We want to sell a small line-following robot with a crossbow on it, for school clubs that enter the robot archery contest. It follows a white line to the start gate, waits for it to open, reads a colour patch on the floor and shows that colour so the judges can see it, then shoots one arrow. The arrow is the contest's: 9 mm thick, 180 mm long, 8 g. The target's centre is 750 mm up and 1,618 mm from the end of the shooting zone, and we want to hit within 60 mm. It may shoot anywhere inside the zone. Count on 150 a year.

Twelve-year-olds will handle it, on gym floors, all season. They cock and load it by hand with the power off, so the pull has to stay under 25 N. Expect some to lean on the front of the bow (20 N down) and to haul it back too far (70 N). They should see which way it points before it shoots, and a chance look at whatever shows it mustn't hurt their eyes. It must fit our carrying case, 330 x 230 x 140 mm, and weigh under 650 g. I'd like 0.8 m/s along the line and half an hour on a charge. The clubs already program Arduino Nanos, so it takes one of those, with the USB port in reach. A teacher should manage most repairs with hand tools. Give it a bat look; the kids voted.

Parts and labour should stay under 120 euros. We have a small workshop with a lathe, a mill, printers, a router, a laser, a vacuum former and a folding brake. Outside we can get castings, mouldings, sheet metal, springs, rubber, extrusions and circuit boards from the usual firms.

**Design reasoning**

## What the shot asks for

The arrow decides most of this robot. At 11.5 m/s it carries 0.5 × 0.008 × 11.5² = 0.53 J, but the bow must also move its slider and its own rubber, and pay for friction. A child may pull 25 N. I take 20 N over a 150 mm stroke, which stores 20 × 0.15 / 2 = 1.5 J. That the arrow then leaves at about 11.5 m/s is an estimate to be tested.

Springy limbs could store this energy, as in a real crossbow. In printed PETG held to 20 MPa, a bent limb stores at best 20² / (6 × 2,000) = 0.033 mJ per mm³, so the pair would need 45,000 mm³. Two limbs of 91 × 12 × 5 mm have about 11,000. They would also creep while cocked, and the shot would weaken. So the limbs are rigid and two natural-rubber bands do the work. Each is doubled from a post on its limb to the slider, and pulls with 11.5 N.

## Twenty degrees, and the near end of the range

The launcher rises 20° and its top stands 127 mm above the floor. From 1,618 mm the arrow strikes at 118 + 589 − 110 = about 600 mm, which is too low. At 25° it would hit from there, but with the rail's tail left at its height the muzzle ring would stand 142 mm high, over the case's 140. At 20° the arrow should be within 60 mm of the centre from 2.1 to 2.7 m, so the robot has to shoot 0.5 to 1.1 m before the zone's end. The buyer must tell us how long the zone is. If it turns out too short for that, a lower tail and a steeper rail are the change to make.

## Holding 20 N without power

A servo horn could hook the slider directly. At a friction of 0.4 it would need 20 × 0.4 × 14 = 112 N mm to slide free, against the micro servo's rated 90, and the bow could not be cocked with the power off. So a separate catch holds the slider. It is a sprung acetal pawl on a 2 mm steel pin. The slider's keel rides over it and it snaps into a notch. The centre of its face lies 0.4 mm above the pin, so the draw presses it shut with 20 × 0.4 = 8 N mm.

To open, the catch resists with up to 110 N mm: 80 from friction on its 10 mm face, 8 from the draw, 14 from the spring and 8 at the pin. Its toe is 22 mm from the pin and gives the horn leverage, so the servo should need about 48 N mm, an estimate to be tested. The parked horn stands 16° clear of the toe and carries none of the draw.

## Rail, slider and stock under a child's hands

The rail is 17 wide and 12 high, with a 9.5 mm arrow groove on top and a vee groove in each side for the slider's lips. It leaves the stock 126 mm behind the muzzle. The 20 N push bends it there with 18.8 × 126 = 2,370 N mm, about 9 MPa of the 20 I allow in PETG. I print it lengthwise on its underside, so that this stress runs along the beads.

The 70 N haul ends on an M3 screw head behind the slider: 70 / 5 mm² = 14 MPa of shear. Bending is worse: if the screw's clamp slackens, 70 × 10.4 = 728 N mm above the insert puts about 545 MPa into its core. It must be ordered in class 12.9, which yields at about 1,100; the parts list names no class yet. In front, two rubber buffers, 14 mm long, stop the slider. They should give 5.3 mm in a shot and 7.3 mm without an arrow; the limbs' nuts are 10.8 mm away.

A short pedestal would leave the lower deck to take the launcher's moment. Instead the stock's foot runs from x 14 to 160 on six screws and acts as the deck's spine. I estimate 12 MPa in the acrylic at the worst overload, to be tested. The launcher stands 4.5 mm right of centre because the servo hangs on its left.

## Two driven wheels and two balls

Steering by wheel speed needs two motors and no linkage. Four driven wheels would double the motors and scrub in every bend. Ball castors 177 mm ahead of the axle carry the nose.

The wheels are 32 mm across on 6 V, 800 rpm gearmotors. The pack is 7.4 V, so the drive is held to 70 % duty. On an empty 6 V pack that gives 4.2 V, 560 rpm and 0.94 m/s before load. A 400 rpm motor would manage half that. Rated torque is 15 N mm a wheel, so the two push with 2 × 15 / 16 = 1.9 N. At the full 650 g that is 2.9 m/s². At rest the overhung wheel loads its 3 mm shaft with 3.2 N × 17 mm where the flat starts, about 28 MPa.

The hub is turned aluminium, hollowed to save weight, with a silicone tyre moulded onto it for grip on dusty floors.

## Flat sheets, prints and the 120 euros

At 150 a year an injection mould of, say, 3,000 euros would put 20 euros on one piece. So the frame is 3 mm acrylic cut on our laser, and the stock, rail, slider, limbs and motor brackets are printed in PETG. Each print's shape follows its bed: the limbs lie flat so that beads run root to tip, the slider stands on its front face, and the stock's pockets open upwards. The catch is milled, because a small sliding tooth wants solid acetal. The object sensor's angle is bent aluminium.

The two decks share one bat-like outline and stand 43 mm apart on brass spacers. An opal bat-shaped plate above them spreads the light of eight coloured LEDs.

## Sensing, power and leads

Four reflective sensors look down from a board under the nose. A colour sensor looks through a window in the lower deck, and an infrared object sensor watches the gate. A class 2 laser under the muzzle shows the direction of aim; it does not show the arrow's drop.

The battery holds 7.4 V × 0.5 Ah = 3.7 Wh. A 5 V, 2 A converter feeds servo, LEDs and object sensor, 0.93 A together with the servo stalled and the LEDs in one colour. The converter, fuse, transistors, diode, line sensors, start button and course switches are only in the wiring notes so far, and need their places in the model before boards are ordered. The Nano and the motor driver plug into a carrier board over the motors, with the USB port to the right, under the upper deck. Every plug is keyed, and the battery's plug does not fit the motors' sockets. No cable crosses a moving joint.

A slide switch on the carrier board would sit between the decks, where no palm can reach it in a hurry. So the stop is a red mushroom button on the upper deck's left tail, behind the bow, and its top stands 7 mm above the light plate. A hit opens its contact and cuts the battery off from motors, servo and Nano. It stays down until someone twists it, and it is the on-off switch too. Its lead is soldered to the carrier board and pushes onto the button's two tabs, either way round. A 20 N press bends the deck with at most 20 × 16.5 = 330 N mm, about 17 MPa beside the button's hole.

## Putting it together and taking it apart

Castors, line board, motors and wheels go on the lower deck first, then sensors, battery and spacers. The stock comes with servo and catch spring fitted and is screwed on from below. The carrier board, its leads and the upper deck with the stop button follow. The bow is built aside and held by two screws; the light plate goes on next and the bands last. Bands change without tools, and modules pull out of their sockets.

## Check against the brief

- Hit from 1,618 mm: missed, about 150 mm low. From 2.1 to 2.7 m: to be tested.
- Arrow: met, 9.5 mm groove for the 9 mm shaft; its tip stands 180 − 172 = 8 mm past the muzzle.
- Line, gate, colour reading and colour display: to be tested in gym light.
- Bat look: met, in the decks and the light plate.
- Cocking: 20 N estimated from the bands against 25, which leaves 5 N for friction and the catch, to be tested; works with the power off.
- 20 N and 70 N: met in the rail, and in the stop screw once it is class 12.9; slider, limbs, stock, inserts and deck to be tested. Missed on a free-standing robot, which the 20 N tips onto its nose: 20 × 66 = 1,320 N mm about the castors, against at most 5.5 × 177 = 974 from its weight. The castors must move forward under the muzzle, 243 mm ahead of the axle, where this push has no lever left. The lower deck's nose has to grow longer and stiffer with them, and how far apart they must stand for a push on a limb has to be worked out.
- Aim mark: met, class 2, which is safe for a chance look but not for staring.
- Case: met, 296 × 207 × 127 mm in 330 × 230 × 140.
- Mass: about 565 g estimated, to be weighed.
- Speed: 0.94 m/s on an empty pack before load, to be tested under load.
- Running time: 37 minutes at an assumed 6 W, to be tested.
- Nano and USB: met for USB plugs up to 9 mm thick, which is all that fits under the upper deck's screw head.
- Hand-tool repairs: met for bands, plug-in boards and bow. Motors, colour sensor, laser and LED strip have no plug at their own end, so we must supply spares with their leads soldered on. The catch's pin and the buffers are glued, and a worn tyre means a new wheel.
- A whole season: not shown. The clubs' number of shots has to be asked, and bands, catch, buffers and gearmotors run for that long.
- Cost: not costed; parts, print hours and labour have to be added up against the 120 euros before release. Laser-cut decks, prints without moulds and stock modules serve it.

Weak spots: the tail grounds on ramps steeper than about 8°. There is no separate safety on the trigger; only the catch holds a cocked bow. With children that cannot stay: a pull-out pin must hold the drawn slider itself from cocking until the start, and again when a run is stopped before the shot. Its seat has to be worked out for the bands' 20 N and for the 70 N haul. The limbs carry about 17 MPa near the root while cocked, so their creep has to be tested too. A hard hit on the stop button loads the upper deck and the wheels' shafts, which has to be tested. The wheels have no encoders, so distance is only guessed from time.

The model that follows does not yet have the changes I call for above. Three of them protect the children: the castors under the muzzle, the slider's pin and the class 12.9 stop screw. No robot should go to a club before all three are built and tried.

design.py (build123d, millimetres) builds the pieces and their assembly, and ends with product, the parts list, where each made piece names the folder of its shop programs. Its other words: bodies: what moves as one, the first standing still; joins: how the copies of a body hold; joints: a tree, each at 0 in the pose drawn; after: joints that move first; holds_by: the pair that keeps a setting, or hand, or load; stops: copies that meet at the end of a range; followers: pushed along until they touch; rolls: how it runs on the floor; springs: their two ends; cables: drawn only; order: each copy with the way it comes from, and how far; show: about six seconds of the product at work; slack: loose by nature, but captive; along: threaded on before the wire is fixed; yearly: how many are made in a year; spec: the ratings, loads, sizes and flows of such a product; drives: what moves each axis; tools: tool points with their payload. Part 1 of 2:

FILE: design.py
"""Line-following archery robot: two acrylic decks, two gearmotors and a rubber-band crossbow let off by a servo."""

from math import cos, radians, sin, sqrt

from build123d import *

# x forward, y left, z up; the origin lies on the floor under the axle.

# ---------------------------------------------------------------- fasteners
M2_HOLE, M3_HOLE, M4_HOLE = 2.4, 3.4, 4.5
M3_NUT_FLATS, M3_NUT_HIGH, M4_NUT_HIGH, M4_WASHER = 5.5, 2.4, 3.2, 0.8
COUNTERSUNK = {2: (3.8, 0.3, 0.4), 3: (5.5, 0.4, 0.5), 4: (7.5, 0.45, 0.7)}  # ISO 7046: head, its land, pitch
SHALLOW_SINK, FLUSH_SINK, LIMB_SINK, FACE_SINK = 5, 6, 6, 4.4
BUTTON = {3: (5.7, 1.65, 2), 4: (7.6, 2.2, 2.5)}  # ISO 7380: head, its height, key
TAPPING_PILOT, TAPPING_LONG = 1.9, 9.5
INSERT_D, INSERT_LONG = 4, 5
SPACER_FLATS, STUD_LONG = 5, 6

# ---------------------------------------------------------------- decks
SHEET = 3
BELLY = 6
SHORT_SPACER, LONG_SPACER, LIGHT_SPACER, BOARD_SPACER = 8, 35, 16, 22
LOWER_TOP = BELLY + SHEET
UPPER_Z = LOWER_TOP + SHORT_SPACER + LONG_SPACER
UPPER_TOP = UPPER_Z + SHEET
LIGHT_Z = UPPER_TOP + LIGHT_SPACER

# Outlines and cut-outs are given for the left half.
DECK_TAIL = [(-45, 0), (-36.5, 6), (-41, 13), (-41, 30), (-45, 36), (-45, 51.5), (-36, 60), (48, 60), (68, 57.5)]
WAIST_RADIUS = 57
DECK_NOSE = [(110, 39), (143.5, 39), (151.5, 48.5), (166.5, 54), (167, 59), (186.5, 51.5), (186.5, 43.5), (206, 35.5),
             (206, 26), (201.5, 15.5), (201.5, 13.5), (206.5, 11.5), (201.5, 9.5), (201.5, 4.5), (206.5, 0)]
TAIL_SLOT = [(-36.5, 13), (-33.5, 13), (-33.5, 32), (-37.5, 39), (-37.5, 49.5), (-30.5, 54.5), (-33, 57), (-40.5, 51), (-40.5, 38), (-36.5, 31)]
WING_SLOT = [(146.5, 38.5), (149, 36.5), (155, 43.5), (172, 49.5), (172.5, 51.5), (181, 48), (182, 50.5), (169.5, 55.5), (169, 52), (153, 46)]
NOSE_SLOT = [(187, 37.5), (200, 32), (201, 34.5), (188, 40)]
DECK_POSTS = [(-31.5, 44), (164, 29)]

OPENING = [(-33, 0), (-33, 6), (-30.5, 9), (-30.5, 27), (-26, 30.5), (22, 30.5), (157, 17), (179, 0)]
LARGE_CHEVRON = [(0, 0), (-8, 6), (-7.5, 3), (-4, 0)]
SMALL_CHEVRON = [(0, 0), (-5, 5), (-5, 2), (-3, 0)]
LARGE_FIRST, LARGE_Y, LARGE_PITCH, LARGE_COUNT = 11, 45.5, 20, 4
SMALL_FIRST, SMALL_Y, SMALL_PITCH, SMALL_COUNT = 93, 32, 16, 4
TURNED_CHEVRON, TURNED_ANGLE = (82, 36.5), -45
# The stop button stands on the left only, behind the chevrons. Its nut: outside, height.
PALM_AT, PALM_HOLE, PALM_THREAD, PALM_DEEP, PALM_BEZEL, PALM_HEAD, PALM_HIGH, PALM_NUT = (-15, 45.5), 16.3, 16, 26, 19, 24, 26, (20, 3)  # M16 x 1
FLANK_SLOT = [(141, 22.5), (157.5, 20.5), (169, 11.5), (174, 13), (170, 14.5), (158.5, 23), (142, 25)]
ARROW_SLOT = [(186.5, 0), (176.5, 8), (175, 6), (182.5, 0)]
SPARE_HOLE, UPPER_SPARE, LOWER_SPARE = 3, (188, 14.5), (176.5, 13.5)

LED_SLOT = [(183.5, 0), (183.5, 4), (181, 12), (181, 19), (184, 22.5), (187, 19), (187, 12), (189.5, 4), (189.5, 0)]
SLANT_SLOT, SLANT_LONG, SLANT_WIDE, SLANT_ANGLE = (173, 22.5), 12.5, 3.5, 50
PLUG_WINDOW = [(167, 0), (167, 7), (168.5, 14.5), (177, 9.5), (179, 0)]

LIGHT_PLATE = [(5.5, 0), (5, 1), (0, 3), (6, 8.5), (6, 13.5), (0, 23.5), (0, 34.5), (10, 45), (20.5, 45), (31, 34.5),
               (31, 21), (28, 16.5), (36.5, 11.5), (28.5, 6), (31.5, 2), (31.5, 0)]
LIGHT_POST, STRIP_SCREW = (15, 37), (12, 16)
STRIP_X, STRIP_SIZE, LED_X, LED_PITCH, LED_COUNT = 15, (13, 54, 1.6), 18.5, 6.5, 8

# ---------------------------------------------------------------- drive
GEARBOX_D, GEARBOX_LONG, CAN_D, CAN_FLATS, CAN_LONG = 16, 17.5, 15.5, 12, 27  # 16GA-050 gearmotor
SHAFT_D, SHAFT_PLAY, SHAFT_FLAT, SHAFT_LONG, JOURNAL_LONG, BUSH_D = 3, 0.02, 1, 12, 6, 5
FACE_SCREW_X, FACE_THREAD_DEEP = 5.5, 4  # two M2 holes in the gearbox's face
TERMINAL_X, TERMINAL_LONG = 5, 2.5
MOTOR_FACE = 56.5
BRACKET_FROM, BRACKET_TO, BRACKET_WIDE, BRACKET_HIGH = 36.5, 58.5, 21, 18
BRACKET_CROWN, BRACKET_SIDE, SHOULDER_RADIUS = 11, 10, 9
FLANGE_THICK, LOBE_RADIUS, NUT_SINK = 4, 5, 2
BRACKET_SCREW_X, BRACKET_SCREW_Y = 15.5, (44, 54.5)
MOTOR_PLAY, LEAD_IN = 0.1, 0.5
GEARBOX_Y, GEARBOX_WINDOW = MOTOR_FACE - GEARBOX_LONG / 2, (9, GEARBOX_LONG + 1)  # the gearbox dips into the deck

HUB_Y = 59  # the wheel's sizes run outward from here
TYRE_D, DRUM_D, INNER_FLANGE_D, OUTER_FLANGE_D, TYRE_EDGE = 32, 26, 31, 29, 0.6
BOSS_D, BOSS_PROUD, HUB_LONG, HUB_FLANGE, HUB_CHAMFER = 10, 5, 28.5, 1, 0.4
HOLLOW_D, RECESS_DEEP, WEB = 23.5, 1.5, 4
WEB_HOLE, WEB_HOLE_RADIUS, WEB_HOLE_STEP, WEB_GROUPS = 2.5, 8, 30, (135, 315)
SET_SCREW_AT, SET_SCREW_LONG = 2.6, 4
BORE_DEEP = MOTOR_FACE + SHAFT_LONG - HUB_Y  # the shaft's end bears on the bore's floor, which keeps the hub off the bracket
CENTRE_HOLE, CENTRE_DEEP = 2.9, 3
AXLE_Z = TYRE_D / 2

CASTER, CASTER_RING_D, CASTER_PROUD, BALL_D = (177, 37.5), 14, 5, 10
CASTER_THREAD, CASTER_HOLE, CASTER_COLLAR, CASTER_STUB = 12, 12.3, 15, 3  # M12 x 1

# ---------------------------------------------------------------- launcher
# Its frame: x along the rail from the muzzle's face, y left, z up from the rail's underside.
# It stands right of the centre line, which leaves room for the servo in the upper deck's opening.
MUZZLE, ELEVATION = (243, -4.5, 105), 20
LAUNCHER = Location(MUZZLE, (0, -ELEVATION, 0))
RAIL_LONG, RAIL_WIDE, RAIL_HIGH, RAIL_CHAMFER = 206, 17, 12, 1.5
GUIDE_Z, GUIDE_DEEP, SLIDE_PLAY = 6.5, 1.6, 0.3
GROOVE_D, GROOVE_Z = 9.5, 13.5  # takes the contest's 9 mm arrow
RING_D, RING_BORE, RING_LONG, RING_Z = 17, 14, 9, 14.5
WING_SPAN, WING_FRONT, WING_BACK, WING_RADIUS = 66, -1.5, -8, 3.5
BOLT_Y, BOLT_Z = (18.5, 26.5), RAIL_HIGH / 2
WELL_FROM, WELL_TO, WELL_WIDE, WELL_FLOOR = -172, -144, 7, 3.5
SLOT_FROM, SLOT_TO, SLOT_WIDE, ROOF_FROM = -189.5, -158, 4.2, -194
FRONT_SCREW_X, STOP_SEAT, CAP_HEAD = -147.5, 8.5, 5.5

LIMB_ROOT, LIMB_FRONT, PAD_FRONT, PAD_BACK = 12, 5, -13.5, -17.5
LIMB_BELLY = [(LIMB_FRONT, 35), (7.5, 45), (8.5, 55), (7, 65), (0, 75), (-9.5, 83), (PAD_FRONT, 90)]
LIMB_TIP = [(PAD_FRONT, 101.5), (-12.5, 103.5), (-15, 103.5), (PAD_BACK, 100.5)]
LIMB_BACK = [(PAD_BACK, 90), (-12.5, 80.5), (-3, 72), (3, 63.5), (4, 55), (3, 45), (0.5, 36)]
LIMB_HEEL, POST_Y = 34.5, 96

SLIDER_FRONT, SLIDER_LONG, TOWER_LONG, TOWER_TOP, TOWER_RADIUS = -172, 23, 19, 29.5, 3
EAR_Y, EAR_Z, EAR_D, EAR_HOLE, CHEEK_WIDE, CHEEK_LOW = 14.5, 11, 7, 3.5, 29, 4  # the ears pass 0.9 clear of the limbs' bolts
WINDOW_FRONT, WINDOW_LONG, WINDOW_HIGH, WINDOW_Z, WINDOW_RADIUS, WINDOW_BEVEL = -5, 11, 8, 22, 1.5, 1
KEEL_Z, NOTCH_TOP, LIP_RADIUS = 9.3, 12.3, 0.8  # the notch ends under the arrow's axis
# The cheeks strike 83 mm2 of 70 shore rubber. It gives 5.3 in a shot (0.6 J), and 7.3 under the bands' whole 1.5 J; the limbs' nuts lie 10.8 away.
BUFFER_LONG, BUFFER_WIDE, BUFFER_THICK = 14, (CHEEK_WIDE - RAIL_WIDE) / 2, RAIL_HIGH - CHEEK_LOW
DOVETAIL_AT, DOVETAIL_NECK, DOVETAIL_END, DOVETAIL_DEEP, DOVETAIL_PLAY = -3.5, 3.5, 4.5, 2.5, 0.1
STROKE = WING_BACK - BUFFER_LONG - SLIDER_FRONT
OVERDRAW = 2
STOP_SCREW_X = SLIDER_FRONT - SLIDER_LONG - OVERDRAW - CAP_HEAD / 2
BAND_WIDE, BAND_THICK, LOOP_BORE, STRAND_Y = 2.8, 0.8, 8.2, (89.5, 96)  # the band's section at full draw

# The catch is a sprung pawl on a steel pin in the rail. The slider's keel rides over it, and it snaps up into the keel's notch.
# Its face is an arc whose centre lies CLOSING above the pin, so draw and spring each press its heel against the slot's roof with 8 N mm.
# The tooth stands 2.4 above the keel, and needs CATCH_PLAY in front of the lip to snap in.
# The servo's horn stands 16 degrees clear of its toe. To fire, the horn takes 27 N mm at a friction of 0.2, and 48 N mm at 0.4.
CATCH_X, CATCH_Z, CATCH_THICK, CATCH_HUB, CATCH_PLAY, PIVOT_D, PIVOT_LONG = -178, 6, 3, 5, 0.1, 2, 10
CATCH_RADIUS, CLOSING, CATCH_LEAN, CATCH_TIP, CATCH_HEEL, CATCH_BELLY = 10, 0.4, 16, 5.8, -15, -3.3
CATCH_TAIL_IN, CATCH_TAIL_OUT = [(0, CATCH_BELLY), (9.5, -7.2), (13, -10)], [(16, -8), (12, -4.3)]
TOE, TOE_RADIUS, CATCH_FILLET, CATCH_EDGE = (14.5, -17), 1.5, 1.3, 0.4
PIVOT_HOLE, PIVOT_MOUTH = PIVOT_D + CATCH_PLAY, 2.6
SPRING_X, SPRING_SEAT, SPRING_SEAT_LONG = -9, -2, 6.4  # from the catch's pin
SPRING_D, SPRING_WIRE, SPRING_COILS, SPRING_FREE, SPRING_FITTED = 3.5, 0.3, 10, 14.5, 11  # 0.9 N latched, 1.6 N open
SERVO_X, SERVO_Y, SERVO_Z, TRIGGER_TURN, CATCH_TURN = -169, 12, -6.2, 80, 22
HORN_HUB, HORN_HIGH, HORN_ROOT, HORN_TIP, HORN_LONG, HORN_THICK, HORN_WEB = 7, 4, 5.4, 4, 14, 1.5, 1.4  # the servo's own horn
SERVO_LONG, SERVO_THICK, SERVO_NOSE, SERVO_BELOW, SERVO_ABOVE, SERVO_BOSS = 22.5, 12, 6, 21, 1.7, 7.5  # MG90S
SERVO_EARS, SERVO_EAR_THICK, SERVO_EAR_PITCH = 32, 2.5, 28
SPLINE_D, SPLINE_ROOT, SPLINE_TEETH, SPLINE_FROM, SPLINE_TO = 4.8, 4.3, 20, 8.5, 11.3
SERVO_MID = SERVO_NOSE - SERVO_LONG / 2
EAR_SCREWS = [SERVO_MID - SERVO_EAR_PITCH / 2, SERVO_MID + SERVO_EAR_PITCH / 2]

STOCK_WIDE, STOCK_FRONT, STOCK_STEP, NOSE_WIDE, NOSE_DEEP, TAIL_DEEP, STOCK_RIM = 20, -126, -141, 14, 14, 9, 2.5
NOSE_RADIUS, RIM_RADIUS = 3, 9.5
KERB_HIGH, KERB_PLAY = 1.5, 0.1  # the rail lies between two kerbs, which keep its aim
# Heel and toe make the stock the lower deck's spine from the motors to the front posts: 3.3 N m on the launcher puts 12 MPa at most
# into the acrylic, and the shot's recoil pitches the rail 0.2 degrees.
HEEL_FROM, HEEL_TO, HEEL_WIDE, SPINE_END_Z = 14, 68, 29, 18.5
COLUMN_TO, TOE_TO, TOE_WIDE, TOE_ROOT_Z = 104, 160, 10, 22.5
FOOT_PLACES, INSERT_HOLE_DEEP = [(20, 9), (20, -9), (62, 9), (62, -9), (110, TOE_WIDE / 2), (154, TOE_WIDE / 2)], 7.6
POCKET_WIDE, POCKET_SHALLOW, POCKET_DEEP, POCKET_STEP, POCKET_TO = 5, 4, 23.5, -175.5, -152
HEAD_RIGHT, SERVO_PLAY, CHEEK_RIM = -3.5, 0.3, 2
SIGHT_HOLE, SIGHT_AT = 5, (-160.5, -4)

LASER_BOARD, LASER_D, LASER_LONG, LASER_TIP, LASER_SCREW = (20, 15, 1.2), 6, 14, 3.5, (-16, 4.5)

# ---------------------------------------------------------------- sensors, boards and battery
SENSOR_Y, SENSOR_Z, SENSOR_REAR, SENSOR_STEP, SENSOR_FRONT = -17, 29, 122, 140, 174
SENSOR_BODY_D, SENSOR_THREAD, RING_NUT_D, RING_NUT_THICK = 17, 18, 23, 4  # M18 x 1 barrel
ANGLE_X, ANGLE_THICK, ANGLE_WIDE, ANGLE_FOOT, ANGLE_HOLE, ANGLE_BEND = 147, 1.5, 24, 12, 18.4, 1.5
ANGLE_SCREW_OUT, ANGLE_SCREW_Y = 7.5, 7
COLOUR_AT, COLOUR_SIZE, COLOUR_WINDOW, COLOUR_SCREW = (134, 18), (20, 20, 1.6), (7, 11), (6.5, 6.5)
BATTERY_X, BATTERY_SIZE, STRAP_WIDE, STRAP_THICK, STRAP_SLOT = -24.5, (30, 55, 13), 10, 1, (11, 3)

PITCH, PIN, CONTACT, PIN_HOLE, PIN_TAIL = 2.54, 0.64, 0.6, 1, 3  # a socket's contact grips its pin
SOCKET_HIGH, HEADER_HIGH, PIN_HIGH, PLUG_HIGH = 8.5, 2.5, 6, 14
SHROUD_WALL, SHROUD_PLAY, SHROUD_HIGH, KEY_WIDE = 0.8, 0.1, 5, 1.2  # a rib on each plug enters the keyway behind it
# Battery and motors have plugs of two series, which do not fit each other: pitch, socket, its floor, plug's height, pin, hole.
JST_XH, JST_PH = (2.5, (5.8, 7.4, 7), 1.8, 7.7, PIN, PIN_HOLE), (2, (4.5, 5.9, 6), 1.2, 6.8, 0.5, 0.75)
CARRIER_FROM, CARRIER_TO, CARRIER_WIDE, CARRIER_THICK, BOARD_RADIUS, BOARD_HOLE = -36, 41, 72, 1.6, 2, 3.2
CARRIER_POSTS = [(-13.5, 32), (34, 26.5)]
CARRIER_Z = LOWER_TOP + BOARD_SPACER
CARRIER_TOP = CARRIER_Z + CARRIER_THICK
NANO_AT, NANO_SIZE, NANO_PINS, MODULE_ROWS = (19, -7), (17.8, 43.2, 1.6), 15, 15.24
DRIVER_AT, DRIVER_SIZE, DRIVER_PINS = (-1.5, -15), (20.3, 20.3, 1.6), 8
# Pin headers on the carrier board: x, y, ways; each runs across the robot.
HEADERS = {"line": (33, -14, 6), "colour": (38, -3, 4), "object": (28, 23, 3), "servo": (23, 22, 3), "laser": (18, 22, 2), "strip": (5, 22, 3)}
POWER_SOCKETS = {"battery": (-31.5, -25, JST_XH), "left motor": (-3.5, 28.5, JST_PH), "right motor": (-20, -23, JST_PH)}
SWITCH_AT, SWITCH_HOLES = (-28, 24), [(-1.5, PIN_HOLE), (1.5, PIN_HOLE)]  # for the stop button's lead

LINE_BOARD = [(160, 0), (160, 11), (164, 15), (172, 15), (181.5, 26), (184, 26), (186, 28), (186, 32.5), (195, 32.5), (197, 30.5), (197, 0)]
LINE_THICK, LINE_SCREW, LINE_HEADER_X = 1, (190.5, 28), 174


def both(*points):
    """Each point of the left side, and its twin on the right."""
    return [(x, side * y) for x, y in points for side in (1, -1)]


def whole(half):
    """A closed outline from its left half, which starts and ends on the centre line."""
    return half + [(x, -y) for x, y in reversed(half[1:-1])]


def polar(radius, angle):
    return radius * cos(radians(angle)), radius * sin(radians(angle))


def row(ways, pitch=PITCH):
    """The places of a row of pins about its middle."""
    return [(k - (ways - 1) / 2) * pitch for k in range(ways)]


def on_launcher(x, y, z):
    """A point of the launcher's frame in the robot's."""
    return tuple((LAUNCHER * Location((x, y, z))).position)


def on_catch(high, off=0):
    """The point at a height above the catch's pin that lies on its face, or so far off it."""
    x, z = polar(CLOSING, 90 - CATCH_LEAN)
    return x - sqrt((CATCH_RADIUS + off) ** 2 - (high - z) ** 2), high


def nearest(sketch, *points):
    return [sketch.vertices().sort_by_distance(point)[0] for point in points]


def proud(size, sink):
    """How far a countersunk head stands above its countersink."""
    head, land, _ = COUNTERSUNK[size]
    return land + (head - sink) / 2


BRACKET_SCREWS = both(*[(side * BRACKET_SCREW_X, y) for side in (1, -1) for y in BRACKET_SCREW_Y])
FOOT_SCREWS = [(x, MUZZLE[1] + y) for x, y in FOOT_PLACES]
SPRING_FOOT = (CATCH_X + SPRING_X, 0, CATCH_Z + SPRING_SEAT - SPRING_FITTED)
INSERTS = [LAUNCHER * Location((x, 0, 0)) for x in (FRONT_SCREW_X, STOP_SCREW_X)] + [Location((x, y, LOWER_TOP), (180, 0, 0)) for x, y in FOOT_SCREWS]
ANGLE_SCREWS = [(x, SENSOR_Y + y) for x, y in both((ANGLE_X + ANGLE_THICK + ANGLE_SCREW_OUT, ANGLE_SCREW_Y))]
COLOUR_SCREWS = [(COLOUR_AT[0] + x, COLOUR_AT[1] + y) for x, y in both(COLOUR_SCREW)]
BELLY_SCREWS = both(*DECK_POSTS, *CARRIER_POSTS) + ANGLE_SCREWS + COLOUR_SCREWS + FOOT_SCREWS
UPPER_SINKS = both(*DECK_POSTS)
LIGHT_SINKS = both(LIGHT_POST, STRIP_SCREW)
WEB_ANGLES = [group + WEB_HOLE_STEP * k for group in WEB_GROUPS for k in (-1, 0, 1)]
NANO_SOCKETS = [(NANO_AT[0] + x, NANO_AT[1]) for x in row(2, MODULE_ROWS)]
DRIVER_SOCKETS = [(DRIVER_AT[0] + x, DRIVER_AT[1]) for x in row(2, MODULE_ROWS)]
SPLINE = [polar((SPLINE_ROOT if k % 4 > 1 else SPLINE_D) / 2, 90 / SPLINE_TEETH * k) for k in range(4 * SPLINE_TEETH)]
ON_BASE = (Align.CENTER, Align.CENTER, Align.MIN)
HANGING = (Align.CENTER, Align.CENTER, Align.MAX)


# ================================================================ decks
def deck_half():
    """The left half of the outline that both decks share, with its edge slots."""
    with BuildSketch() as half:
        with BuildLine():
            Polyline(*DECK_TAIL)
            RadiusArc(DECK_TAIL[-1], DECK_NOSE[0], -WAIST_RADIUS)
            Polyline(*DECK_NOSE, DECK_TAIL[0])
        make_face()
        for slot in (TAIL_SLOT, WING_SLOT, NOSE_SLOT):
            Polygon(*slot, align=None, mode=Mode.SUBTRACT)
    return half.sketch


def make_lower_deck():
    with BuildPart() as deck:
        with BuildSketch():
            add(deck_half())
            for cut_out in (LED_SLOT, PLUG_WINDOW):
                Polygon(*cut_out, align=None, mode=Mode.SUBTRACT)
            with Locations(SLANT_SLOT):
                SlotOverall(SLANT_LONG, SLANT_WIDE, rotation=SLANT_ANGLE, mode=Mode.SUBTRACT)
            with Locations(CASTER):
                Circle(CASTER_HOLE / 2, mode=Mode.SUBTRACT)
            with Locations(LOWER_SPARE):
                Circle(SPARE_HOLE / 2, mode=Mode.SUBTRACT)
            with Locations(LINE_SCREW):
                Circle(M3_HOLE / 2, mode=Mode.SUBTRACT)
            with Locations((BATTERY_X, BATTERY_SIZE[1] / 2 + STRAP_THICK)):
                RectangleRounded(*STRAP_SLOT, 1, mode=Mode.SUBTRACT)
            with Locations((0, GEARBOX_Y)):
                RectangleRounded(*GEARBOX_WINDOW, 1, mode=Mode.SUBTRACT)
            mirror(about=Plane.XZ)
            with Locations((COLOUR_AT[0] - 3, COLOUR_AT[1])):
                RectangleRounded(*COLOUR_WINDOW, 1.5, mode=Mode.SUBTRACT)
        extrude(amount=SHEET, dir=(0, 0, 1))
        with Locations(*BELLY_SCREWS, *BRACKET_SCREWS):
            Hole(M3_HOLE / 2)
    return deck.part


def make_upper_deck():
    with BuildPart() as deck:
        with BuildSketch():
            add(deck_half())
            for cut_out in (OPENING, FLANK_SLOT, ARROW_SLOT):
                Polygon(*cut_out, align=None, mode=Mode.SUBTRACT)
            with Locations(*[(LARGE_FIRST + k * LARGE_PITCH, LARGE_Y) for k in range(LARGE_COUNT)]):
                Polygon(*whole(LARGE_CHEVRON), align=None, mode=Mode.SUBTRACT)
            with Locations(*[(SMALL_FIRST + k * SMALL_PITCH, SMALL_Y) for k in range(SMALL_COUNT)], Location(TURNED_CHEVRON, TURNED_ANGLE)):
                Polygon(*whole(SMALL_CHEVRON), align=None, mode=Mode.SUBTRACT)
            with Locations(UPPER_SPARE):
                Circle(SPARE_HOLE / 2, mode=Mode.SUBTRACT)
            mirror(about=Plane.XZ)
            with Locations(PALM_AT):
                Circle(PALM_HOLE / 2, mode=Mode.SUBTRACT)
        extrude(amount=SHEET, dir=(0, 0, 1))
        with Locations(*[(x, y, SHEET) for x, y in UPPER_SINKS]):
            CounterSinkHole(M3_HOLE / 2, SHALLOW_SINK / 2, SHEET, 90)
        with Locations(*[Location((x, y, 0), (180, 0, 0)) for x, y in both(LIGHT_POST)]):
            CounterSinkHole(M3_HOLE / 2, FLUSH_SINK / 2, SHEET, 90)  # flush heads let the USB plug pass
    return deck.part


def make_light_plate():
    with BuildPart() as plate:
        with BuildSketch():
            Polygon(*whole(LIGHT_PLATE), align=None)
        extrude(amount=SHEET, dir=(0, 0, 1))
        with Locations(*[(x, y, SHEET) for x, y in LIGHT_SINKS]):
            CounterSinkHole(M3_HOLE / 2, SHALLOW_SINK / 2, SHEET, 90)
    return plate.part


def make_stop_button():
    """A mushroom that stays down when hit, until it is twisted; z = 0 is the face under its bezel."""
    barrel, bezel, head = PALM_THREAD / 2, PALM_BEZEL / 2, PALM_HEAD / 2
    with BuildPart() as button:
        with BuildSketch(Plane.XZ):
            Polygon((0, -PALM_DEEP), (barrel, -PALM_DEEP), (barrel, 0), (bezel, 0), (bezel, 2), (barrel, 2), (barrel, PALM_HIGH - 10),
                    (head, PALM_HIGH - 8), (head, PALM_HIGH - 3), (head - 3, PALM_HIGH), (0, PALM_HIGH), align=None)
        revolve(axis=Axis.Z)
    return button.part


# ================================================================ drive
def make_motor_bracket():
    """A saddle with an eight-sided seat for the gearbox. Its end wall centres the bush, and two screws draw the gearbox's face against it."""
    long, middle = BRACKET_TO - BRACKET_FROM, (BRACKET_FROM + BRACKET_TO) / 2
    axis, seat = AXLE_Z - LOWER_TOP, GEARBOX_D / 2 + MOTOR_PLAY
    side, crown = (BRACKET_WIDE / 2, BRACKET_SIDE), (BRACKET_CROWN / 2, BRACKET_HIGH)
    screws = [(way * BRACKET_SCREW_X, y) for way in (1, -1) for y in BRACKET_SCREW_Y]
    with BuildPart() as bracket:
        with BuildSketch():
            with Locations((0, middle)):
                Rectangle(2 * BRACKET_SCREW_X, long)
                Rectangle(2 * BRACKET_SCREW_X + LOBE_RADIUS, long / 2)
            with Locations(*screws):
                RegularPolygon(LOBE_RADIUS, 8, major_radius=False, rotation=22.5)
        extrude(amount=FLANGE_THICK)
        with BuildSketch(Plane.XZ.offset(-BRACKET_FROM)):
            with BuildLine():
                Polyline(crown, (0, BRACKET_HIGH), (0, 0), (side[0], 0), side)
                RadiusArc(side, crown, -SHOULDER_RADIUS)
            make_face()
            mirror(about=Plane.YZ)
        extrude(amount=long, dir=(0, 1, 0))
        # the seat, its lead-in and the end wall's holes
        with BuildSketch(Plane.XZ.offset(-BRACKET_FROM)):
            with Locations((0, axis)):
                RegularPolygon(seat, 8, major_radius=False, rotation=22.5)
        extrude(amount=BRACKET_FROM - MOTOR_FACE, mode=Mode.SUBTRACT)
        for deep, more in ((0, LEAD_IN), (LEAD_IN, 0)):
            with BuildSketch(Plane.XZ.offset(-BRACKET_FROM - deep)):
                with Locations((0, axis)):
                    RegularPolygon(seat + more, 8, major_radius=False, rotation=22.5)
        loft(mode=Mode.SUBTRACT)
        with Locations(Plane(Location((0, BRACKET_TO, axis), (-90, 0, 0)))):
            Hole(BUSH_D / 2 + MOTOR_PLAY, BRACKET_TO - MOTOR_FACE)
            with Locations((FACE_SCREW_X, 0), (-FACE_SCREW_X, 0)):
                CounterSinkHole(M2_HOLE / 2, FACE_SINK / 2, BRACKET_TO - MOTOR_FACE, 90)
        with BuildSketch(Plane.XY.offset(FLANGE_THICK)):
            with Locations(*screws):
                RegularPolygon(M3_NUT_FLATS / 2 + 0.15, 6, major_radius=False)
        extrude(amount=-NUT_SINK, mode=Mode.SUBTRACT)
        with Locations(*screws):
            Hole(M3_HOLE / 2)
    return bracket.part


def make_hub():
    bore, boss, hollow, drum = SHAFT_D / 2, BOSS_D / 2, HOLLOW_D / 2, DRUM_D / 2
    recess = HUB_LONG - RECESS_DEEP
    with BuildPart() as hub:
        with BuildSketch(Plane.XZ):
            Polygon((bore + HUB_CHAMFER, 0), (boss - HUB_CHAMFER, 0), (boss, HUB_CHAMFER), (boss, recess - WEB), (hollow, recess - WEB),
                    (hollow, BOSS_PROUD), (INNER_FLANGE_D / 2 - HUB_CHAMFER, BOSS_PROUD), (INNER_FLANGE_D / 2, BOSS_PROUD + HUB_CHAMFER),
                    (INNER_FLANGE_D / 2, BOSS_PROUD + HUB_FLANGE), (drum, BOSS_PROUD + HUB_FLANGE),
                    (drum, HUB_LONG - HUB_FLANGE), (OUTER_FLANGE_D / 2, HUB_LONG - HUB_FLANGE),
                    (OUTER_FLANGE_D / 2, HUB_LONG - HUB_CHAMFER), (OUTER_FLANGE_D / 2 - HUB_CHAMFER, HUB_LONG), (hollow, HUB_LONG),
                    (hollow, recess), (CENTRE_HOLE / 2, recess), (CENTRE_HOLE / 2, recess - CENTRE_DEEP), (0, recess - CENTRE_DEEP),
                    (0, BORE_DEEP), (bore, BORE_DEEP), (bore, HUB_CHAMFER), align=None)
        revolve(axis=Axis.Z)
        with Locations(*[polar(WEB_HOLE_RADIUS, angle) for angle in WEB_ANGLES]):
            Hole(WEB_HOLE / 2)
        with BuildSketch(Plane.YZ):
            with Locations((0, SET_SCREW_AT)):
                Circle(3 / 2)  # M3 set screw
        extrude(amount=BOSS_D, mode=Mode.SUBTRACT)
    return hub.part


def make_tyre():
    with BuildPart() as tyre:
        with BuildSketch(Plane.XY.offset(BOSS_PROUD + HUB_FLANGE)):
            Circle(TYRE_D / 2)
            Circle(DRUM_D / 2, mode=Mode.SUBTRACT)
        extrude(amount=HUB_LONG - BOSS_PROUD - 2 * HUB_FLANGE)
        fillet(tyre.edges().filter_by(GeomType.CIRCLE).group_by(SortBy.RADIUS)[-1], TYRE_EDGE)
    return tyre.part


def make_gearmotor():
    """Spur gearbox, flat-sided can and two tags; the shaft leaves along z from the face."""
    with BuildPart() as motor:
        Cylinder(GEARBOX_D / 2, GEARBOX_LONG, align=HANGING)
        Cylinder(BUSH_D / 2, 1, align=ON_BASE)
        with BuildSketch(Plane.XY.offset(-GEARBOX_LONG)):
            Circle(CAN_D / 2)
            Rectangle(CAN_D, CAN_FLATS, mode=Mode.INTERSECT)
        extrude(amount=-CAN_LONG)
        with Locations((0, 0, -GEARBOX_LONG - CAN_LONG)):
            Cylinder(2.5, 1.5, align=HANGING)
            with Locations((TERMINAL_X, 0), (-TERMINAL_X, 0)):
                Box(0.5, 2, TERMINAL_LONG, align=HANGING)
        with Locations((0, 0, -JOURNAL_LONG)):
            Cylinder(SHAFT_D / 2 + SHAFT_PLAY, 2 * JOURNAL_LONG, align=ON_BASE, mode=Mode.SUBTRACT)
        with Locations((FACE_SCREW_X, 0), (-FACE_SCREW_X, 0)):
            Hole(2 / 2, FACE_THREAD_DEEP)
    return motor.part


def make_gearmotor_shaft():
    with BuildPart() as shaft:
        with Locations((0, 0, -JOURNAL_LONG + 0.1)):
            Cylinder((SHAFT_D - SHAFT_PLAY) / 2, JOURNAL_LONG - 0.1 + SHAFT_LONG, align=ON_BASE)
        chamfer(shaft.edges().sort_by(Axis.Z)[-1], 0.4)
        with Locations((SHAFT_FLAT, 0, 2)):
            Box(SHAFT_D, SHAFT_D, SHAFT_LONG, align=(Align.MIN, Align.CENTER, Align.MIN), mode=Mode.SUBTRACT)
    return shaft.part


def make_caster_sleeve():
    """The ball's socket: a collar under the deck carries the load, and its threaded stub takes the ring. z is the height above the floor."""
    outside, collar, top, floor = CASTER_THREAD / 2, CASTER_COLLAR / 2, LOWER_TOP + CASTER_STUB, BALL_D + 1
    with BuildPart() as sleeve:
        with BuildSketch(Plane.XZ):
            Polygon((0, 3), (outside - 0.5, 3), (outside + 0.5, BELLY - 1), (collar, BELLY - 1), (collar, BELLY), (outside, BELLY),
                    (outside, top - LEAD_IN), (outside - LEAD_IN, top), (outside - 1.5, top), (outside - 1.5, floor), (0, floor), align=None)
        revolve(axis=Axis.Z)
        with Locations((0, 0, BALL_D / 2)):
            Sphere(BALL_D / 2 + 0.1, mode=Mode.SUBTRACT)
    return sleeve.part


def make_caster_ring():
    """Turned down by hand, it clamps the deck against the sleeve's collar."""
    with BuildPart() as ring:
        Cylinder(CASTER_RING_D / 2, CASTER_PROUD, align=ON_BASE)
        fillet(ring.edges().sort_by(Axis.Z)[-1], 0.4)
        Hole(CASTER_THREAD / 2)
    return ring.part


def make_caster_ball():
    with BuildPart() as ball:
        Sphere(BALL_D / 2)
    return ball.part


# ================================================================ launcher
def rail_section():
    """The rail across its length: a vee groove in each side, and the arrow's groove on top."""
    side = RAIL_WIDE / 2
    half = [(side - LEAD_IN, 0), (side, LEAD_IN), (side, GUIDE_Z - GUIDE_DEEP), (side - GUIDE_DEEP, GUIDE_Z), (side, GUIDE_Z + GUIDE_DEEP),
            (side, RAIL_HIGH - RAIL_CHAMFER), (side - RAIL_CHAMFER, RAIL_HIGH)]
    with BuildSketch() as section:
        Polygon(*half, *[(-y, z) for y, z in reversed(half)], align=None)
        with Locations((0, GROOVE_Z)):
            Circle(GROOVE_D / 2, mode=Mode.SUBTRACT)
    return section.sketch


def dovetail():
    """A buffer's root, from the corner between the wing and the rail's left side."""
    with BuildSketch() as root:
        Polygon((DOVETAIL_AT - DOVETAIL_NECK / 2, 0), (DOVETAIL_AT - DOVETAIL_END / 2, -DOVETAIL_DEEP),
                (DOVETAIL_AT + DOVETAIL_END / 2, -DOVETAIL_DEEP), (DOVETAIL_AT + DOVETAIL_NECK / 2, 0), align=None)
    return root.sketch


def make_rail():
    section, socket = rail_section(), offset(dovetail(), DOVETAIL_PLAY, kind=Kind.INTERSECTION)
    with BuildPart() as rail:
        with BuildSketch(Plane.YZ.offset(-RING_LONG)):
            add(section)
        extrude(amount=RING_LONG - RAIL_LONG)
        # muzzle block and ring
        with BuildSketch(Plane.YZ):
            Rectangle(RAIL_WIDE, RING_Z, align=(Align.CENTER, Align.MIN))
            with Locations((0, RING_Z)):
                Circle(RING_D / 2)
        extrude(amount=-RING_LONG)
        # wings, which seat the limbs
        with BuildSketch() as wings:
            with Locations((WING_BACK, 0)):
                Rectangle(WING_FRONT - WING_BACK, WING_SPAN, align=(Align.MIN, Align.CENTER))
            fillet(wings.vertices().group_by(Axis.X)[0], WING_RADIUS)
        extrude(amount=RAIL_HIGH)
        with BuildSketch(Plane.YZ):
            with Locations((0, RING_Z)):
                Circle(RING_BORE / 2)
            with Locations(*[(side * y, BOLT_Z) for y in BOLT_Y for side in (1, -1)]):
                Circle(M4_HOLE / 2)
        extrude(amount=-RING_LONG, mode=Mode.SUBTRACT)
        # the well ahead of the slider, and the catch's slot
        with BuildSketch(Plane.XY.offset(WELL_FLOOR)):
            with Locations(((WELL_FROM + WELL_TO) / 2, 0)):
                RectangleRounded(WELL_TO - WELL_FROM, WELL_WIDE, 2)
        extrude(amount=RAIL_HIGH, mode=Mode.SUBTRACT)
        with BuildSketch():
            with Locations(((SLOT_FROM + SLOT_TO) / 2, 0)):
                RectangleRounded(SLOT_TO - SLOT_FROM, SLOT_WIDE, 1)
        extrude(amount=RAIL_HIGH, mode=Mode.SUBTRACT)
        # the roof that stops the catch's heel, and the blind hole whose floor centres its pin
        with Locations((ROOF_FROM, 0)):
            Box(CATCH_X - ROOF_FROM, SLOT_WIDE, CATCH_Z, align=(Align.MIN, Align.CENTER, Align.MIN), mode=Mode.SUBTRACT)
        with Locations(Location((CATCH_X, -PIVOT_LONG / 2, CATCH_Z), (-90, 0, 0))):
            Cylinder(PIVOT_HOLE / 2, RAIL_WIDE, align=ON_BASE, mode=Mode.SUBTRACT)
            with Locations((0, 0, PIVOT_LONG)):
                Cone(PIVOT_HOLE / 2, PIVOT_MOUTH / 2, LEAD_IN, align=ON_BASE, mode=Mode.SUBTRACT)
            with Locations((0, 0, PIVOT_LONG + LEAD_IN)):
                Cylinder(PIVOT_MOUTH / 2, RAIL_WIDE / 2, align=ON_BASE, mode=Mode.SUBTRACT)
        with BuildSketch(Plane.XY.offset(CHEEK_LOW)):
            with Locations((WING_BACK, RAIL_WIDE / 2)):
                add(socket)
            mirror(about=Plane.XZ)
        extrude(amount=BUFFER_THICK, dir=(0, 0, 1), mode=Mode.SUBTRACT)
        with Locations((FRONT_SCREW_X, 0)):
            Hole(M3_HOLE / 2)
        with Locations((STOP_SCREW_X, 0, RAIL_HIGH)):
            CounterBoreHole(M3_HOLE / 2, CAP_HEAD / 2 + 0.5, RAIL_HIGH - STOP_SEAT, RAIL_HIGH)
        with Locations(*both(LASER_SCREW)):
            Cylinder(TAPPING_PILOT / 2, TAPPING_LONG - 0.5, align=ON_BASE, mode=Mode.SUBTRACT)
    return rail.part


def make_left_limb():
    with BuildPart() as limb:
        with BuildSketch():
            with BuildLine():
                Polyline(LIMB_BACK[-1], (WING_FRONT, LIMB_HEEL), (WING_FRONT, LIMB_ROOT), (LIMB_FRONT, LIMB_ROOT), LIMB_BELLY[0])
                Spline(*LIMB_BELLY, tangents=[(0, 1), (0, 1)])
                Polyline(LIMB_BELLY[-1], *LIMB_TIP, LIMB_BACK[0])
                Spline(*LIMB_BACK, tangents=[(0, -1), (-0.2, -1)])
            make_face()
        extrude(amount=RAIL_HIGH, dir=(0, 0, 1))
        with Locations(*[Location((LIMB_FRONT, y, BOLT_Z), (0, 90, 0)) for y in BOLT_Y]):
            CounterSinkHole(M4_HOLE / 2, LIMB_SINK / 2, LIMB_FRONT - WING_FRONT, 90)
        with Locations(Location((PAD_FRONT, POST_Y, BOLT_Z), (0, 90, 0))):
            Hole(M4_HOLE / 2, PAD_FRONT - PAD_BACK)
    return limb.part


def make_right_limb():
    left = make_left_limb()
    with BuildPart() as limb:
        add(mirror(left, about=Plane.XZ, mode=Mode.PRIVATE))
    return limb.part


def make_slider():
    """Its front face lies at x = 0. The bands pass through the tower's window; the catch bears on the lip of the notch in its keel."""
    way = offset(rail_section(), SLIDE_PLAY, kind=Kind.INTERSECTION)
    lip = CATCH_X + on_catch(KEEL_Z + LIP_RADIUS - CATCH_Z, LIP_RADIUS + CATCH_PLAY)[0] + LIP_RADIUS - SLIDER_FRONT
    window = (WINDOW_FRONT - WINDOW_LONG / 2, WINDOW_Z)
    with BuildPart() as slider:
        with BuildSketch(Plane.YZ) as section:
            with Locations((0, CHEEK_LOW)):
                Rectangle(RAIL_WIDE, TOWER_TOP - CHEEK_LOW, align=(Align.CENTER, Align.MIN))
                Rectangle(CHEEK_WIDE, EAR_Z - CHEEK_LOW, align=(Align.CENTER, Align.MIN))
            with Locations((0, EAR_Z)):
                SlotCenterToCenter(2 * EAR_Y, EAR_D)
            fillet(section.vertices().group_by(Axis.Y)[-1], TOWER_RADIUS)
            chamfer(section.vertices().group_by(Axis.Y)[0], LEAD_IN)
            fillet([v for v in section.vertices() if abs(abs(v.X) - RAIL_WIDE / 2) < 0.01 and abs(v.Y - EAR_Z - EAR_D / 2) < 0.01], TOWER_RADIUS + 1)
            add(way, mode=Mode.SUBTRACT)
            with Locations((EAR_Y, EAR_Z), (-EAR_Y, EAR_Z)):
                Circle(EAR_HOLE / 2, mode=Mode.SUBTRACT)
        extrude(amount=-SLIDER_LONG)
        # side view: the tower's rounded back, and the window
        with BuildSketch(Plane.XZ) as side:
            Polygon((0, 0), (0, TOWER_TOP), (-TOWER_LONG, TOWER_TOP), (-TOWER_LONG, EAR_Z + EAR_D + 1), (-SLIDER_LONG, EAR_Z + EAR_D - 2),
                    (-SLIDER_LONG, 0), align=None)
            fillet(side.vertices().group_by(Axis.Y)[-1], TOWER_RADIUS + 0.5)
            with Locations(window):
                RectangleRounded(WINDOW_LONG, WINDOW_HIGH, WINDOW_RADIUS, mode=Mode.SUBTRACT)
        extrude(amount=EAR_Y + EAR_D, both=True, mode=Mode.INTERSECT)
        # both mouths of the window are bevelled for the bands
        for side in (1, -1):
            for y, more in ((RAIL_WIDE / 2 - WINDOW_BEVEL, 0), (RAIL_WIDE / 2 + WINDOW_BEVEL, 2 * WINDOW_BEVEL)):
                with BuildSketch(Plane.XZ.offset(side * y)):
                    with Locations(window):
                        RectangleRounded(WINDOW_LONG + 2 * more, WINDOW_HIGH + 2 * more, WINDOW_RADIUS + more)
            loft(mode=Mode.SUBTRACT)
        # the keel's flat, its notch, and the rounded edges that run on the catch
        with BuildSketch(Plane.XZ) as keel:
            Polygon((0, GUIDE_Z), (0, NOTCH_TOP), (lip, NOTCH_TOP), (lip, KEEL_Z), (-SLIDER_LONG, KEEL_Z),
                    (-SLIDER_LONG, NOTCH_TOP), (-SLIDER_LONG - 1, NOTCH_TOP), (-SLIDER_LONG - 1, GUIDE_Z), align=None)
            fillet(nearest(keel, (lip, KEEL_Z), (-SLIDER_LONG, KEEL_Z)), LIP_RADIUS)
        extrude(amount=SLOT_WIDE / 2, both=True, mode=Mode.SUBTRACT)
    return slider.part


def make_catch():
    """The pawl about its pin, as it stands latched and seen from the right: tooth and heel behind, and in front a tail that passes round the horn's hub."""
    tip, root = on_catch(CATCH_TIP), on_catch(0)
    heel = [(CATCH_HEEL, 0), (CATCH_HEEL, CATCH_BELLY)]
    toe = [(TOE[0] + way * TOE_RADIUS, TOE[1]) for way in (-1, 1)]
    back = polar(CATCH_HUB / 2, 60)
    with BuildPart() as catch:
        with BuildSketch() as outline:
            with BuildLine():
                RadiusArc(tip, root, -CATCH_RADIUS)
                Polyline(root, *heel, *CATCH_TAIL_IN, toe[0])
                CenterArc(TOE, TOE_RADIUS, 180, 180)
                Polyline(toe[1], *CATCH_TAIL_OUT, back, tip)
            make_face()
            fillet(nearest(outline, root, *CATCH_TAIL_IN, *CATCH_TAIL_OUT, back), CATCH_FILLET)
            with Locations((SPRING_X, SPRING_SEAT)):
                RectangleRounded(SPRING_SEAT_LONG, CATCH_HUB, CATCH_FILLET, align=(Align.CENTER, Align.MAX), mode=Mode.SUBTRACT)
            fillet(nearest(outline, tip, *heel), CATCH_EDGE)
        extrude(amount=CATCH_THICK, dir=(0, 0, 1))
        Hole(PIVOT_HOLE / 2)
    return catch.part


def make_catch_spring():
    with BuildPart() as spring:
        Cylinder(SPRING_D / 2, SPRING_FITTED, align=ON_BASE)
        Hole(SPRING_D / 2 - SPRING_WIRE)
    return spring.part


def stock_plan():
    """The stock as seen square to the rail: a block, and a narrow nose under a rounded rim."""
    deep = 5 * NOSE_DEEP

    def plan(z, front, wide, radius):
        with BuildSketch(Plane(LAUNCHER).offset(z)) as outline:
            with Locations((front, 0)):
                Rectangle(2 * RAIL_LONG / 3, wide, align=(Align.MAX, Align.CENTER))
            fillet(outline.vertices().group_by(Axis.X)[-1], radius)
        return outline.sketch

    block, nose = plan(KERB_HIGH, STOCK_STEP, STOCK_WIDE, NOSE_RADIUS - 0.5), plan(0, STOCK_FRONT, NOSE_WIDE, NOSE_RADIUS)
    rim = plan(-STOCK_RIM, STOCK_FRONT - NOSE_RADIUS, STOCK_WIDE, RIM_RADIUS)
    with BuildPart() as body:
        extrude(block, amount=-deep)
        extrude(nose, amount=-deep)
        extrude(rim, amount=STOCK_RIM)
        loft([rim, plan(-STOCK_RIM - 2 * NOSE_RADIUS, STOCK_FRONT - 2 * NOSE_RADIUS - 1, NOSE_WIDE - 2, RIM_RADIUS - 4)])
    return body.part


def make_stock():
    """The launcher's pedestal, in the robot's frame. It carries the rail on its slope and the servo in its left side."""
    def side(x, z):
        return on_launcher(x, 0, z)[::2]

    plan, middle = stock_plan(), Plane.XZ.offset(-MUZZLE[1])
    tail, chin = side(-RAIL_LONG, -TAIL_DEEP), side(STOCK_FRONT + 1, -NOSE_DEEP)
    head_from, head_to = SERVO_X + SERVO_NOSE - SERVO_LONG - SERVO_PLAY, SERVO_X + SERVO_NOSE + SERVO_PLAY
    head_deep = SERVO_THICK / 2 + SERVO_PLAY - SERVO_Z
    with BuildPart() as stock:
        with BuildSketch(middle):
            Polygon((tail[0], LOWER_TOP), (COLUMN_TO, LOWER_TOP), (COLUMN_TO, chin[1] - (chin[0] - COLUMN_TO)), chin,
                    side(STOCK_FRONT + 1, KERB_HIGH), side(-RAIL_LONG, KERB_HIGH), tail, align=None)
        extrude(amount=STOCK_WIDE / 2, both=True)
        add(plan, mode=Mode.INTERSECT)
        with BuildSketch(middle):
            Polygon((HEEL_FROM, LOWER_TOP), (HEEL_TO, LOWER_TOP), (HEEL_TO, TOE_ROOT_Z), (tail[0], TOE_ROOT_Z), (HEEL_FROM, SPINE_END_Z), align=None)
        extrude(amount=HEEL_WIDE / 2, both=True)
        # the toe passes left of the object sensor
        with BuildSketch(middle):
            Polygon((COLUMN_TO, LOWER_TOP), (TOE_TO, LOWER_TOP), (TOE_TO, SPINE_END_Z), (COLUMN_TO, TOE_ROOT_Z), align=None)
        extrude(amount=TOE_WIDE, dir=(0, 1, 0))
        # the cheek that the servo's ears bear on
        with BuildSketch(Plane(LAUNCHER * Location((SERVO_X + SERVO_MID, 0, 0), (90, 90, 0)))):
            Polygon((STOCK_WIDE / 2, 0), (STOCK_WIDE / 2, -head_deep - 2 * CHEEK_RIM), (SERVO_Y, -head_deep - CHEEK_RIM), (SERVO_Y, 0), align=None)
        extrude(amount=SERVO_EARS / 2 + CHEEK_RIM, both=True)
        with BuildSketch(Plane(LAUNCHER)):
            Rectangle(2 * RAIL_LONG + 1, RAIL_WIDE + 2 * KERB_PLAY)
        extrude(amount=KERB_HIGH, mode=Mode.SUBTRACT)
        # pockets, open to the top: the catch's heel, its tail with the horn, and the servo's head
        for start, end, right, left, deep in ((ROOF_FROM, POCKET_STEP, -POCKET_WIDE / 2, POCKET_WIDE / 2, POCKET_SHALLOW),
                                              (POCKET_STEP, POCKET_TO, -POCKET_WIDE / 2, POCKET_WIDE / 2, POCKET_DEEP),
                                              (POCKET_STEP, head_to, HEAD_RIGHT, SERVO_Y, head_deep),
                                              (head_from + SERVO_NOSE, head_to, POCKET_WIDE / 2, SERVO_Y, head_deep),
                                              (head_from, head_to, SERVO_Y - SERVO_ABOVE - 3, SERVO_Y, head_deep)):
            with BuildSketch(Plane(LAUNCHER).offset(-deep)):
                with Locations((start, right)):
                    Rectangle(end - start, left - right, align=(Align.MIN, Align.MIN))
            extrude(amount=deep + KERB_HIGH, mode=Mode.SUBTRACT)
        with Locations(LAUNCHER * Location(SPRING_FOOT)):
            Cylinder(SLOT_WIDE / 2, SPRING_FITTED, align=ON_BASE, mode=Mode.SUBTRACT)
        with Locations(LAUNCHER * Location((SIGHT_AT[0], 0, SIGHT_AT[1]), (90, 0, 0))):
            Cylinder(SIGHT_HOLE / 2, STOCK_WIDE, align=ON_BASE, mode=Mode.SUBTRACT)
        with Locations(*[LAUNCHER * Location((SERVO_X + x, SERVO_Y, SERVO_Z), (90, 0, 0)) for x in EAR_SCREWS]):
            Cylinder(TAPPING_PILOT / 2, TAPPING_LONG - 1.5, align=ON_BASE, mode=Mode.SUBTRACT)
        with Locations(*INSERTS):
            Cylinder(INSERT_D / 2, INSERT_HOLE_DEEP, align=HANGING, mode=Mode.SUBTRACT)
    return stock.part


def make_buffer():
    """It butts on the wing, and its root lies in the rail's side; the right one is turned over."""
    root = dovetail()
    with BuildPart() as pad:
        with BuildSketch():
            Rectangle(BUFFER_LONG, BUFFER_WIDE, align=(Align.MAX, Align.MIN))
            add(root)
        extrude(amount=BUFFER_THICK)
    return pad.part


def drawn_band():
    """The left band as drawn back: a loop round the post, and two strands under the limb and on into the slider's window."""
    front = PAD_FRONT + 0.1 + BAND_WIDE
    low = -BAND_THICK / 2 - 0.05
    wall = SLIDER_FRONT + WINDOW_FRONT
    corner = RAIL_WIDE / 2 + 0.1
    legs = [POST_Y + side * (LOOP_BORE + BAND_THICK) / 2 for side in (-1, 1)]
    with BuildPart() as band:
        with BuildSketch(Plane.YZ.offset(front)):
            for size, mode in ((LOOP_BORE + 2 * BAND_THICK, Mode.ADD), (LOOP_BORE, Mode.SUBTRACT)):
                with Locations((POST_Y, BOLT_Z)):
                    Circle(size / 2, mode=mode)
                    Rectangle(size, BOLT_Z - low + BAND_THICK / 2, align=(Align.CENTER, Align.MAX), mode=mode)
        extrude(amount=-BAND_WIDE)
        for leg, y, rise in zip(legs, STRAND_Y, (1, -1)):
            for x, at, size in ((front - BAND_WIDE, (leg, low), (BAND_THICK, BAND_THICK)),
                                (PAD_BACK - 0.5, (y, low), (BAND_WIDE, BAND_THICK)),
                                (wall, (corner + BAND_THICK / 2, WINDOW_Z + rise), (BAND_THICK, BAND_WIDE))):
                with BuildSketch(Plane.YZ.offset(x)):
                    with Locations(at):
                        Rectangle(*size)
            loft(ruled=True)
        with Locations((wall, 3 * BAND_THICK, WINDOW_Z)):
            Box(BAND_THICK, corner - 2 * BAND_THICK, BAND_WIDE + 2, align=(Align.MAX, Align.MIN, Align.CENTER))
    return band.part


def make_left_band():
    """Its end is an upright bight, through which the right band is looped."""
    strands = drawn_band()
    with BuildPart() as band:
        add(strands)
        with Locations((SLIDER_FRONT + WINDOW_FRONT - 1.5 * BAND_THICK, 0, WINDOW_Z)):
            with Locations((0, 2 * BAND_THICK, 0)):
                Box(BAND_THICK, 6 * BAND_THICK, BAND_WIDE + 2)
            with Locations((0, BAND_THICK, 0)):
                Box(BAND_THICK, 2 * BAND_THICK, BAND_WIDE + 2 - 2 * BAND_THICK, mode=Mode.SUBTRACT)
    return band.part


def make_right_band():
    """Its end is a flat bight, through the left band's."""
    strands = mirror(drawn_band(), about=Plane.XZ)
    with BuildPart() as band:
        add(strands)
        with Locations((SLIDER_FRONT + WINDOW_FRONT - 1.5 * BAND_THICK, 0, WINDOW_Z)):
            with Locations((0, -2 * BAND_THICK, 0)):
                Box(3 * BAND_THICK, 6 * BAND_THICK, BAND_WIDE + 2 - 2 * BAND_THICK)
            with Locations((0, -BAND_THICK, 0)):
                Box(BAND_THICK, 2 * BAND_THICK, BAND_WIDE + 2, mode=Mode.SUBTRACT)
    return band.part

def make_servo():
    """The case, with its shaft along z; z = 0 is the face of the ears that bears on the stock."""
    with BuildPart() as servo:
        with BuildSketch(Plane.XY.offset(-SERVO_BELOW)):
            with Locations((SERVO_MID, 0)):
                RectangleRounded(SERVO_LONG, SERVO_THICK, 1)
        extrude(amount=SERVO_BELOW + SERVO_ABOVE)
        with BuildSketch():
            with Locations((SERVO_MID, 0)):
                RectangleRounded(SERVO_EARS, SERVO_THICK, 1)
            with Locations(*[(x, 0) for x in EAR_SCREWS]):
                Circle(1.2, mode=Mode.SUBTRACT)
        extrude(amount=-SERVO_EAR_THICK)
        with BuildSketch(Plane.XY.offset(SERVO_ABOVE)):
            Circle(SERVO_THICK / 2 - 0.2)
            with Locations((-SERVO_THICK / 2, 0)):
                Circle(2.8)
        extrude(amount=SERVO_BOSS - SERVO_ABOVE)
        # seams of the three-piece case
        for z in (-SERVO_BELOW + 3, -SERVO_EAR_THICK - 2):
            with BuildSketch(Plane.XY.offset(z)):
                with Locations((SERVO_MID, 0)):
                    Rectangle(SERVO_LONG + 1, SERVO_THICK + 1)
                    RectangleRounded(SERVO_LONG - 0.5, SERVO_THICK - 0.5, 1, mode=Mode.SUBTRACT)
            extrude(amount=0.3, mode=Mode.SUBTRACT)
        with Locations((0, 0, SERVO_ABOVE)):
            Cylinder(2.8, SERVO_BOSS, align=ON_BASE, mode=Mode.SUBTRACT)
    return servo.part


def make_servo_output():
    with BuildPart() as output:
        with Locations((0, 0, SERVO_ABOVE + 0.1)):
            Cylinder(2.75, SPLINE_FROM - SERVO_ABOVE - 0.1, align=ON_BASE)
        with BuildSketch(Plane.XY.offset(SPLINE_FROM)):
            Polygon(*SPLINE, align=None)
        extrude(amount=SPLINE_TO - SPLINE_FROM)
        with Locations((0, 0, SPLINE_TO)):
            Cylinder(2.5 / 2, 6, align=HANGING, mode=Mode.SUBTRACT)
    return output.part


def make_servo_horn():
    """One arm, along -y; z = 0 is the floor of its splined socket."""
    with BuildPart() as horn:
        with BuildSketch(Plane.XY.offset(HORN_WEB)):
            Polygon((HORN_ROOT / 2, 0), (-HORN_ROOT / 2, 0), (-HORN_TIP / 2, -HORN_LONG), (HORN_TIP / 2, -HORN_LONG), align=None)
            with Locations((0, -HORN_LONG)):
                Circle(HORN_TIP / 2)
            with Locations(*[(0, 2 * k - HORN_LONG) for k in range(5)]):
                Circle(1 / 2, mode=Mode.SUBTRACT)
        extrude(amount=-HORN_THICK)
        with Locations((0, 0, HORN_WEB)):
            Cylinder(HORN_HUB / 2, HORN_HIGH, align=HANGING)
            Hole(2.7 / 2)
        with BuildSketch():
            Polygon(*SPLINE, align=None)
        extrude(amount=-HORN_HIGH, mode=Mode.SUBTRACT)
        with Locations((0, 0, HORN_WEB - HORN_HIGH)):
            Cone(SPLINE_D / 2 + 0.3, SPLINE_ROOT / 2 - 0.1, 0.6, align=ON_BASE, mode=Mode.SUBTRACT)
    return horn.part


def make_laser_board():
    with BuildPart() as board:
        Box(*LASER_BOARD, align=(Align.MAX, Align.CENTER, Align.MAX))
        with Locations(*both(LASER_SCREW)):
            Hole(1.25)
    return board.part


def make_laser_barrel():
    """Brass case with a focusing cap and a lens; it shines along z."""
    radius = LASER_D / 2
    with BuildPart() as barrel:
        with BuildSketch(Plane.XZ):
            Polygon((0, -LASER_LONG), (radius, -LASER_LONG), (radius, -5), (radius - 0.5, -5), (radius - 0.5, -4), (radius, -4),
                    (radius, -0.4), (radius - 0.4, 0), (1.5, 0), (1.5, -1), (0, -1), align=None)
        revolve(axis=Axis.Z)
    return barrel.part


# ================================================================ sensors, boards and battery
def make_sensor_bracket():
    """An angle; x = 0 is the inner face of its upright."""
    high = SENSOR_Z - LOWER_TOP
    with BuildPart() as angle:
        with BuildSketch(Plane.XZ) as side:
            Polygon((-ANGLE_FOOT, 0), (ANGLE_THICK, 0), (ANGLE_THICK, high), (0, high), (0, ANGLE_THICK), (-ANGLE_FOOT, ANGLE_THICK), align=None)
            fillet(side.vertices().sort_by_distance((ANGLE_THICK, 0))[0], ANGLE_BEND + ANGLE_THICK)
            fillet(side.vertices().sort_by_distance((0, ANGLE_THICK))[0], ANGLE_BEND)
        extrude(amount=ANGLE_WIDE / 2, both=True)
        for size, mode in ((ANGLE_WIDE, Mode.ADD), (ANGLE_HOLE, Mode.SUBTRACT)):
            with BuildSketch(Plane.YZ):
                with Locations((0, high)):
                    Circle(size / 2)
            extrude(amount=ANGLE_THICK, mode=mode)
        with Locations(*both((-ANGLE_SCREW_OUT, ANGLE_SCREW_Y))):
            Hole(M3_HOLE / 2)
    return angle.part


def make_sensor_body():
    """The object sensor's rear housing with its cable sleeve; it looks along z."""
    with BuildPart() as body:
        Cylinder(SENSOR_BODY_D / 2, SENSOR_STEP - SENSOR_REAR, align=HANGING)
        fillet(body.edges().sort_by(Axis.Z)[0], 1)
        with Locations((0, 0, SENSOR_REAR - SENSOR_STEP)):
            Cone(2.6, 3.6, 5, align=HANGING)
    return body.part


def make_sensor_barrel():
    long = SENSOR_FRONT - SENSOR_STEP
    with BuildPart() as barrel:
        Cylinder(SENSOR_THREAD / 2, long, align=ON_BASE)
        chamfer(barrel.edges().sort_by(Axis.Z)[-1], 0.6)
        with Locations((0, 0, long)):
            Cylinder(SENSOR_THREAD / 2 - 1.5, 0.8, align=HANGING, mode=Mode.SUBTRACT)
    return barrel.part
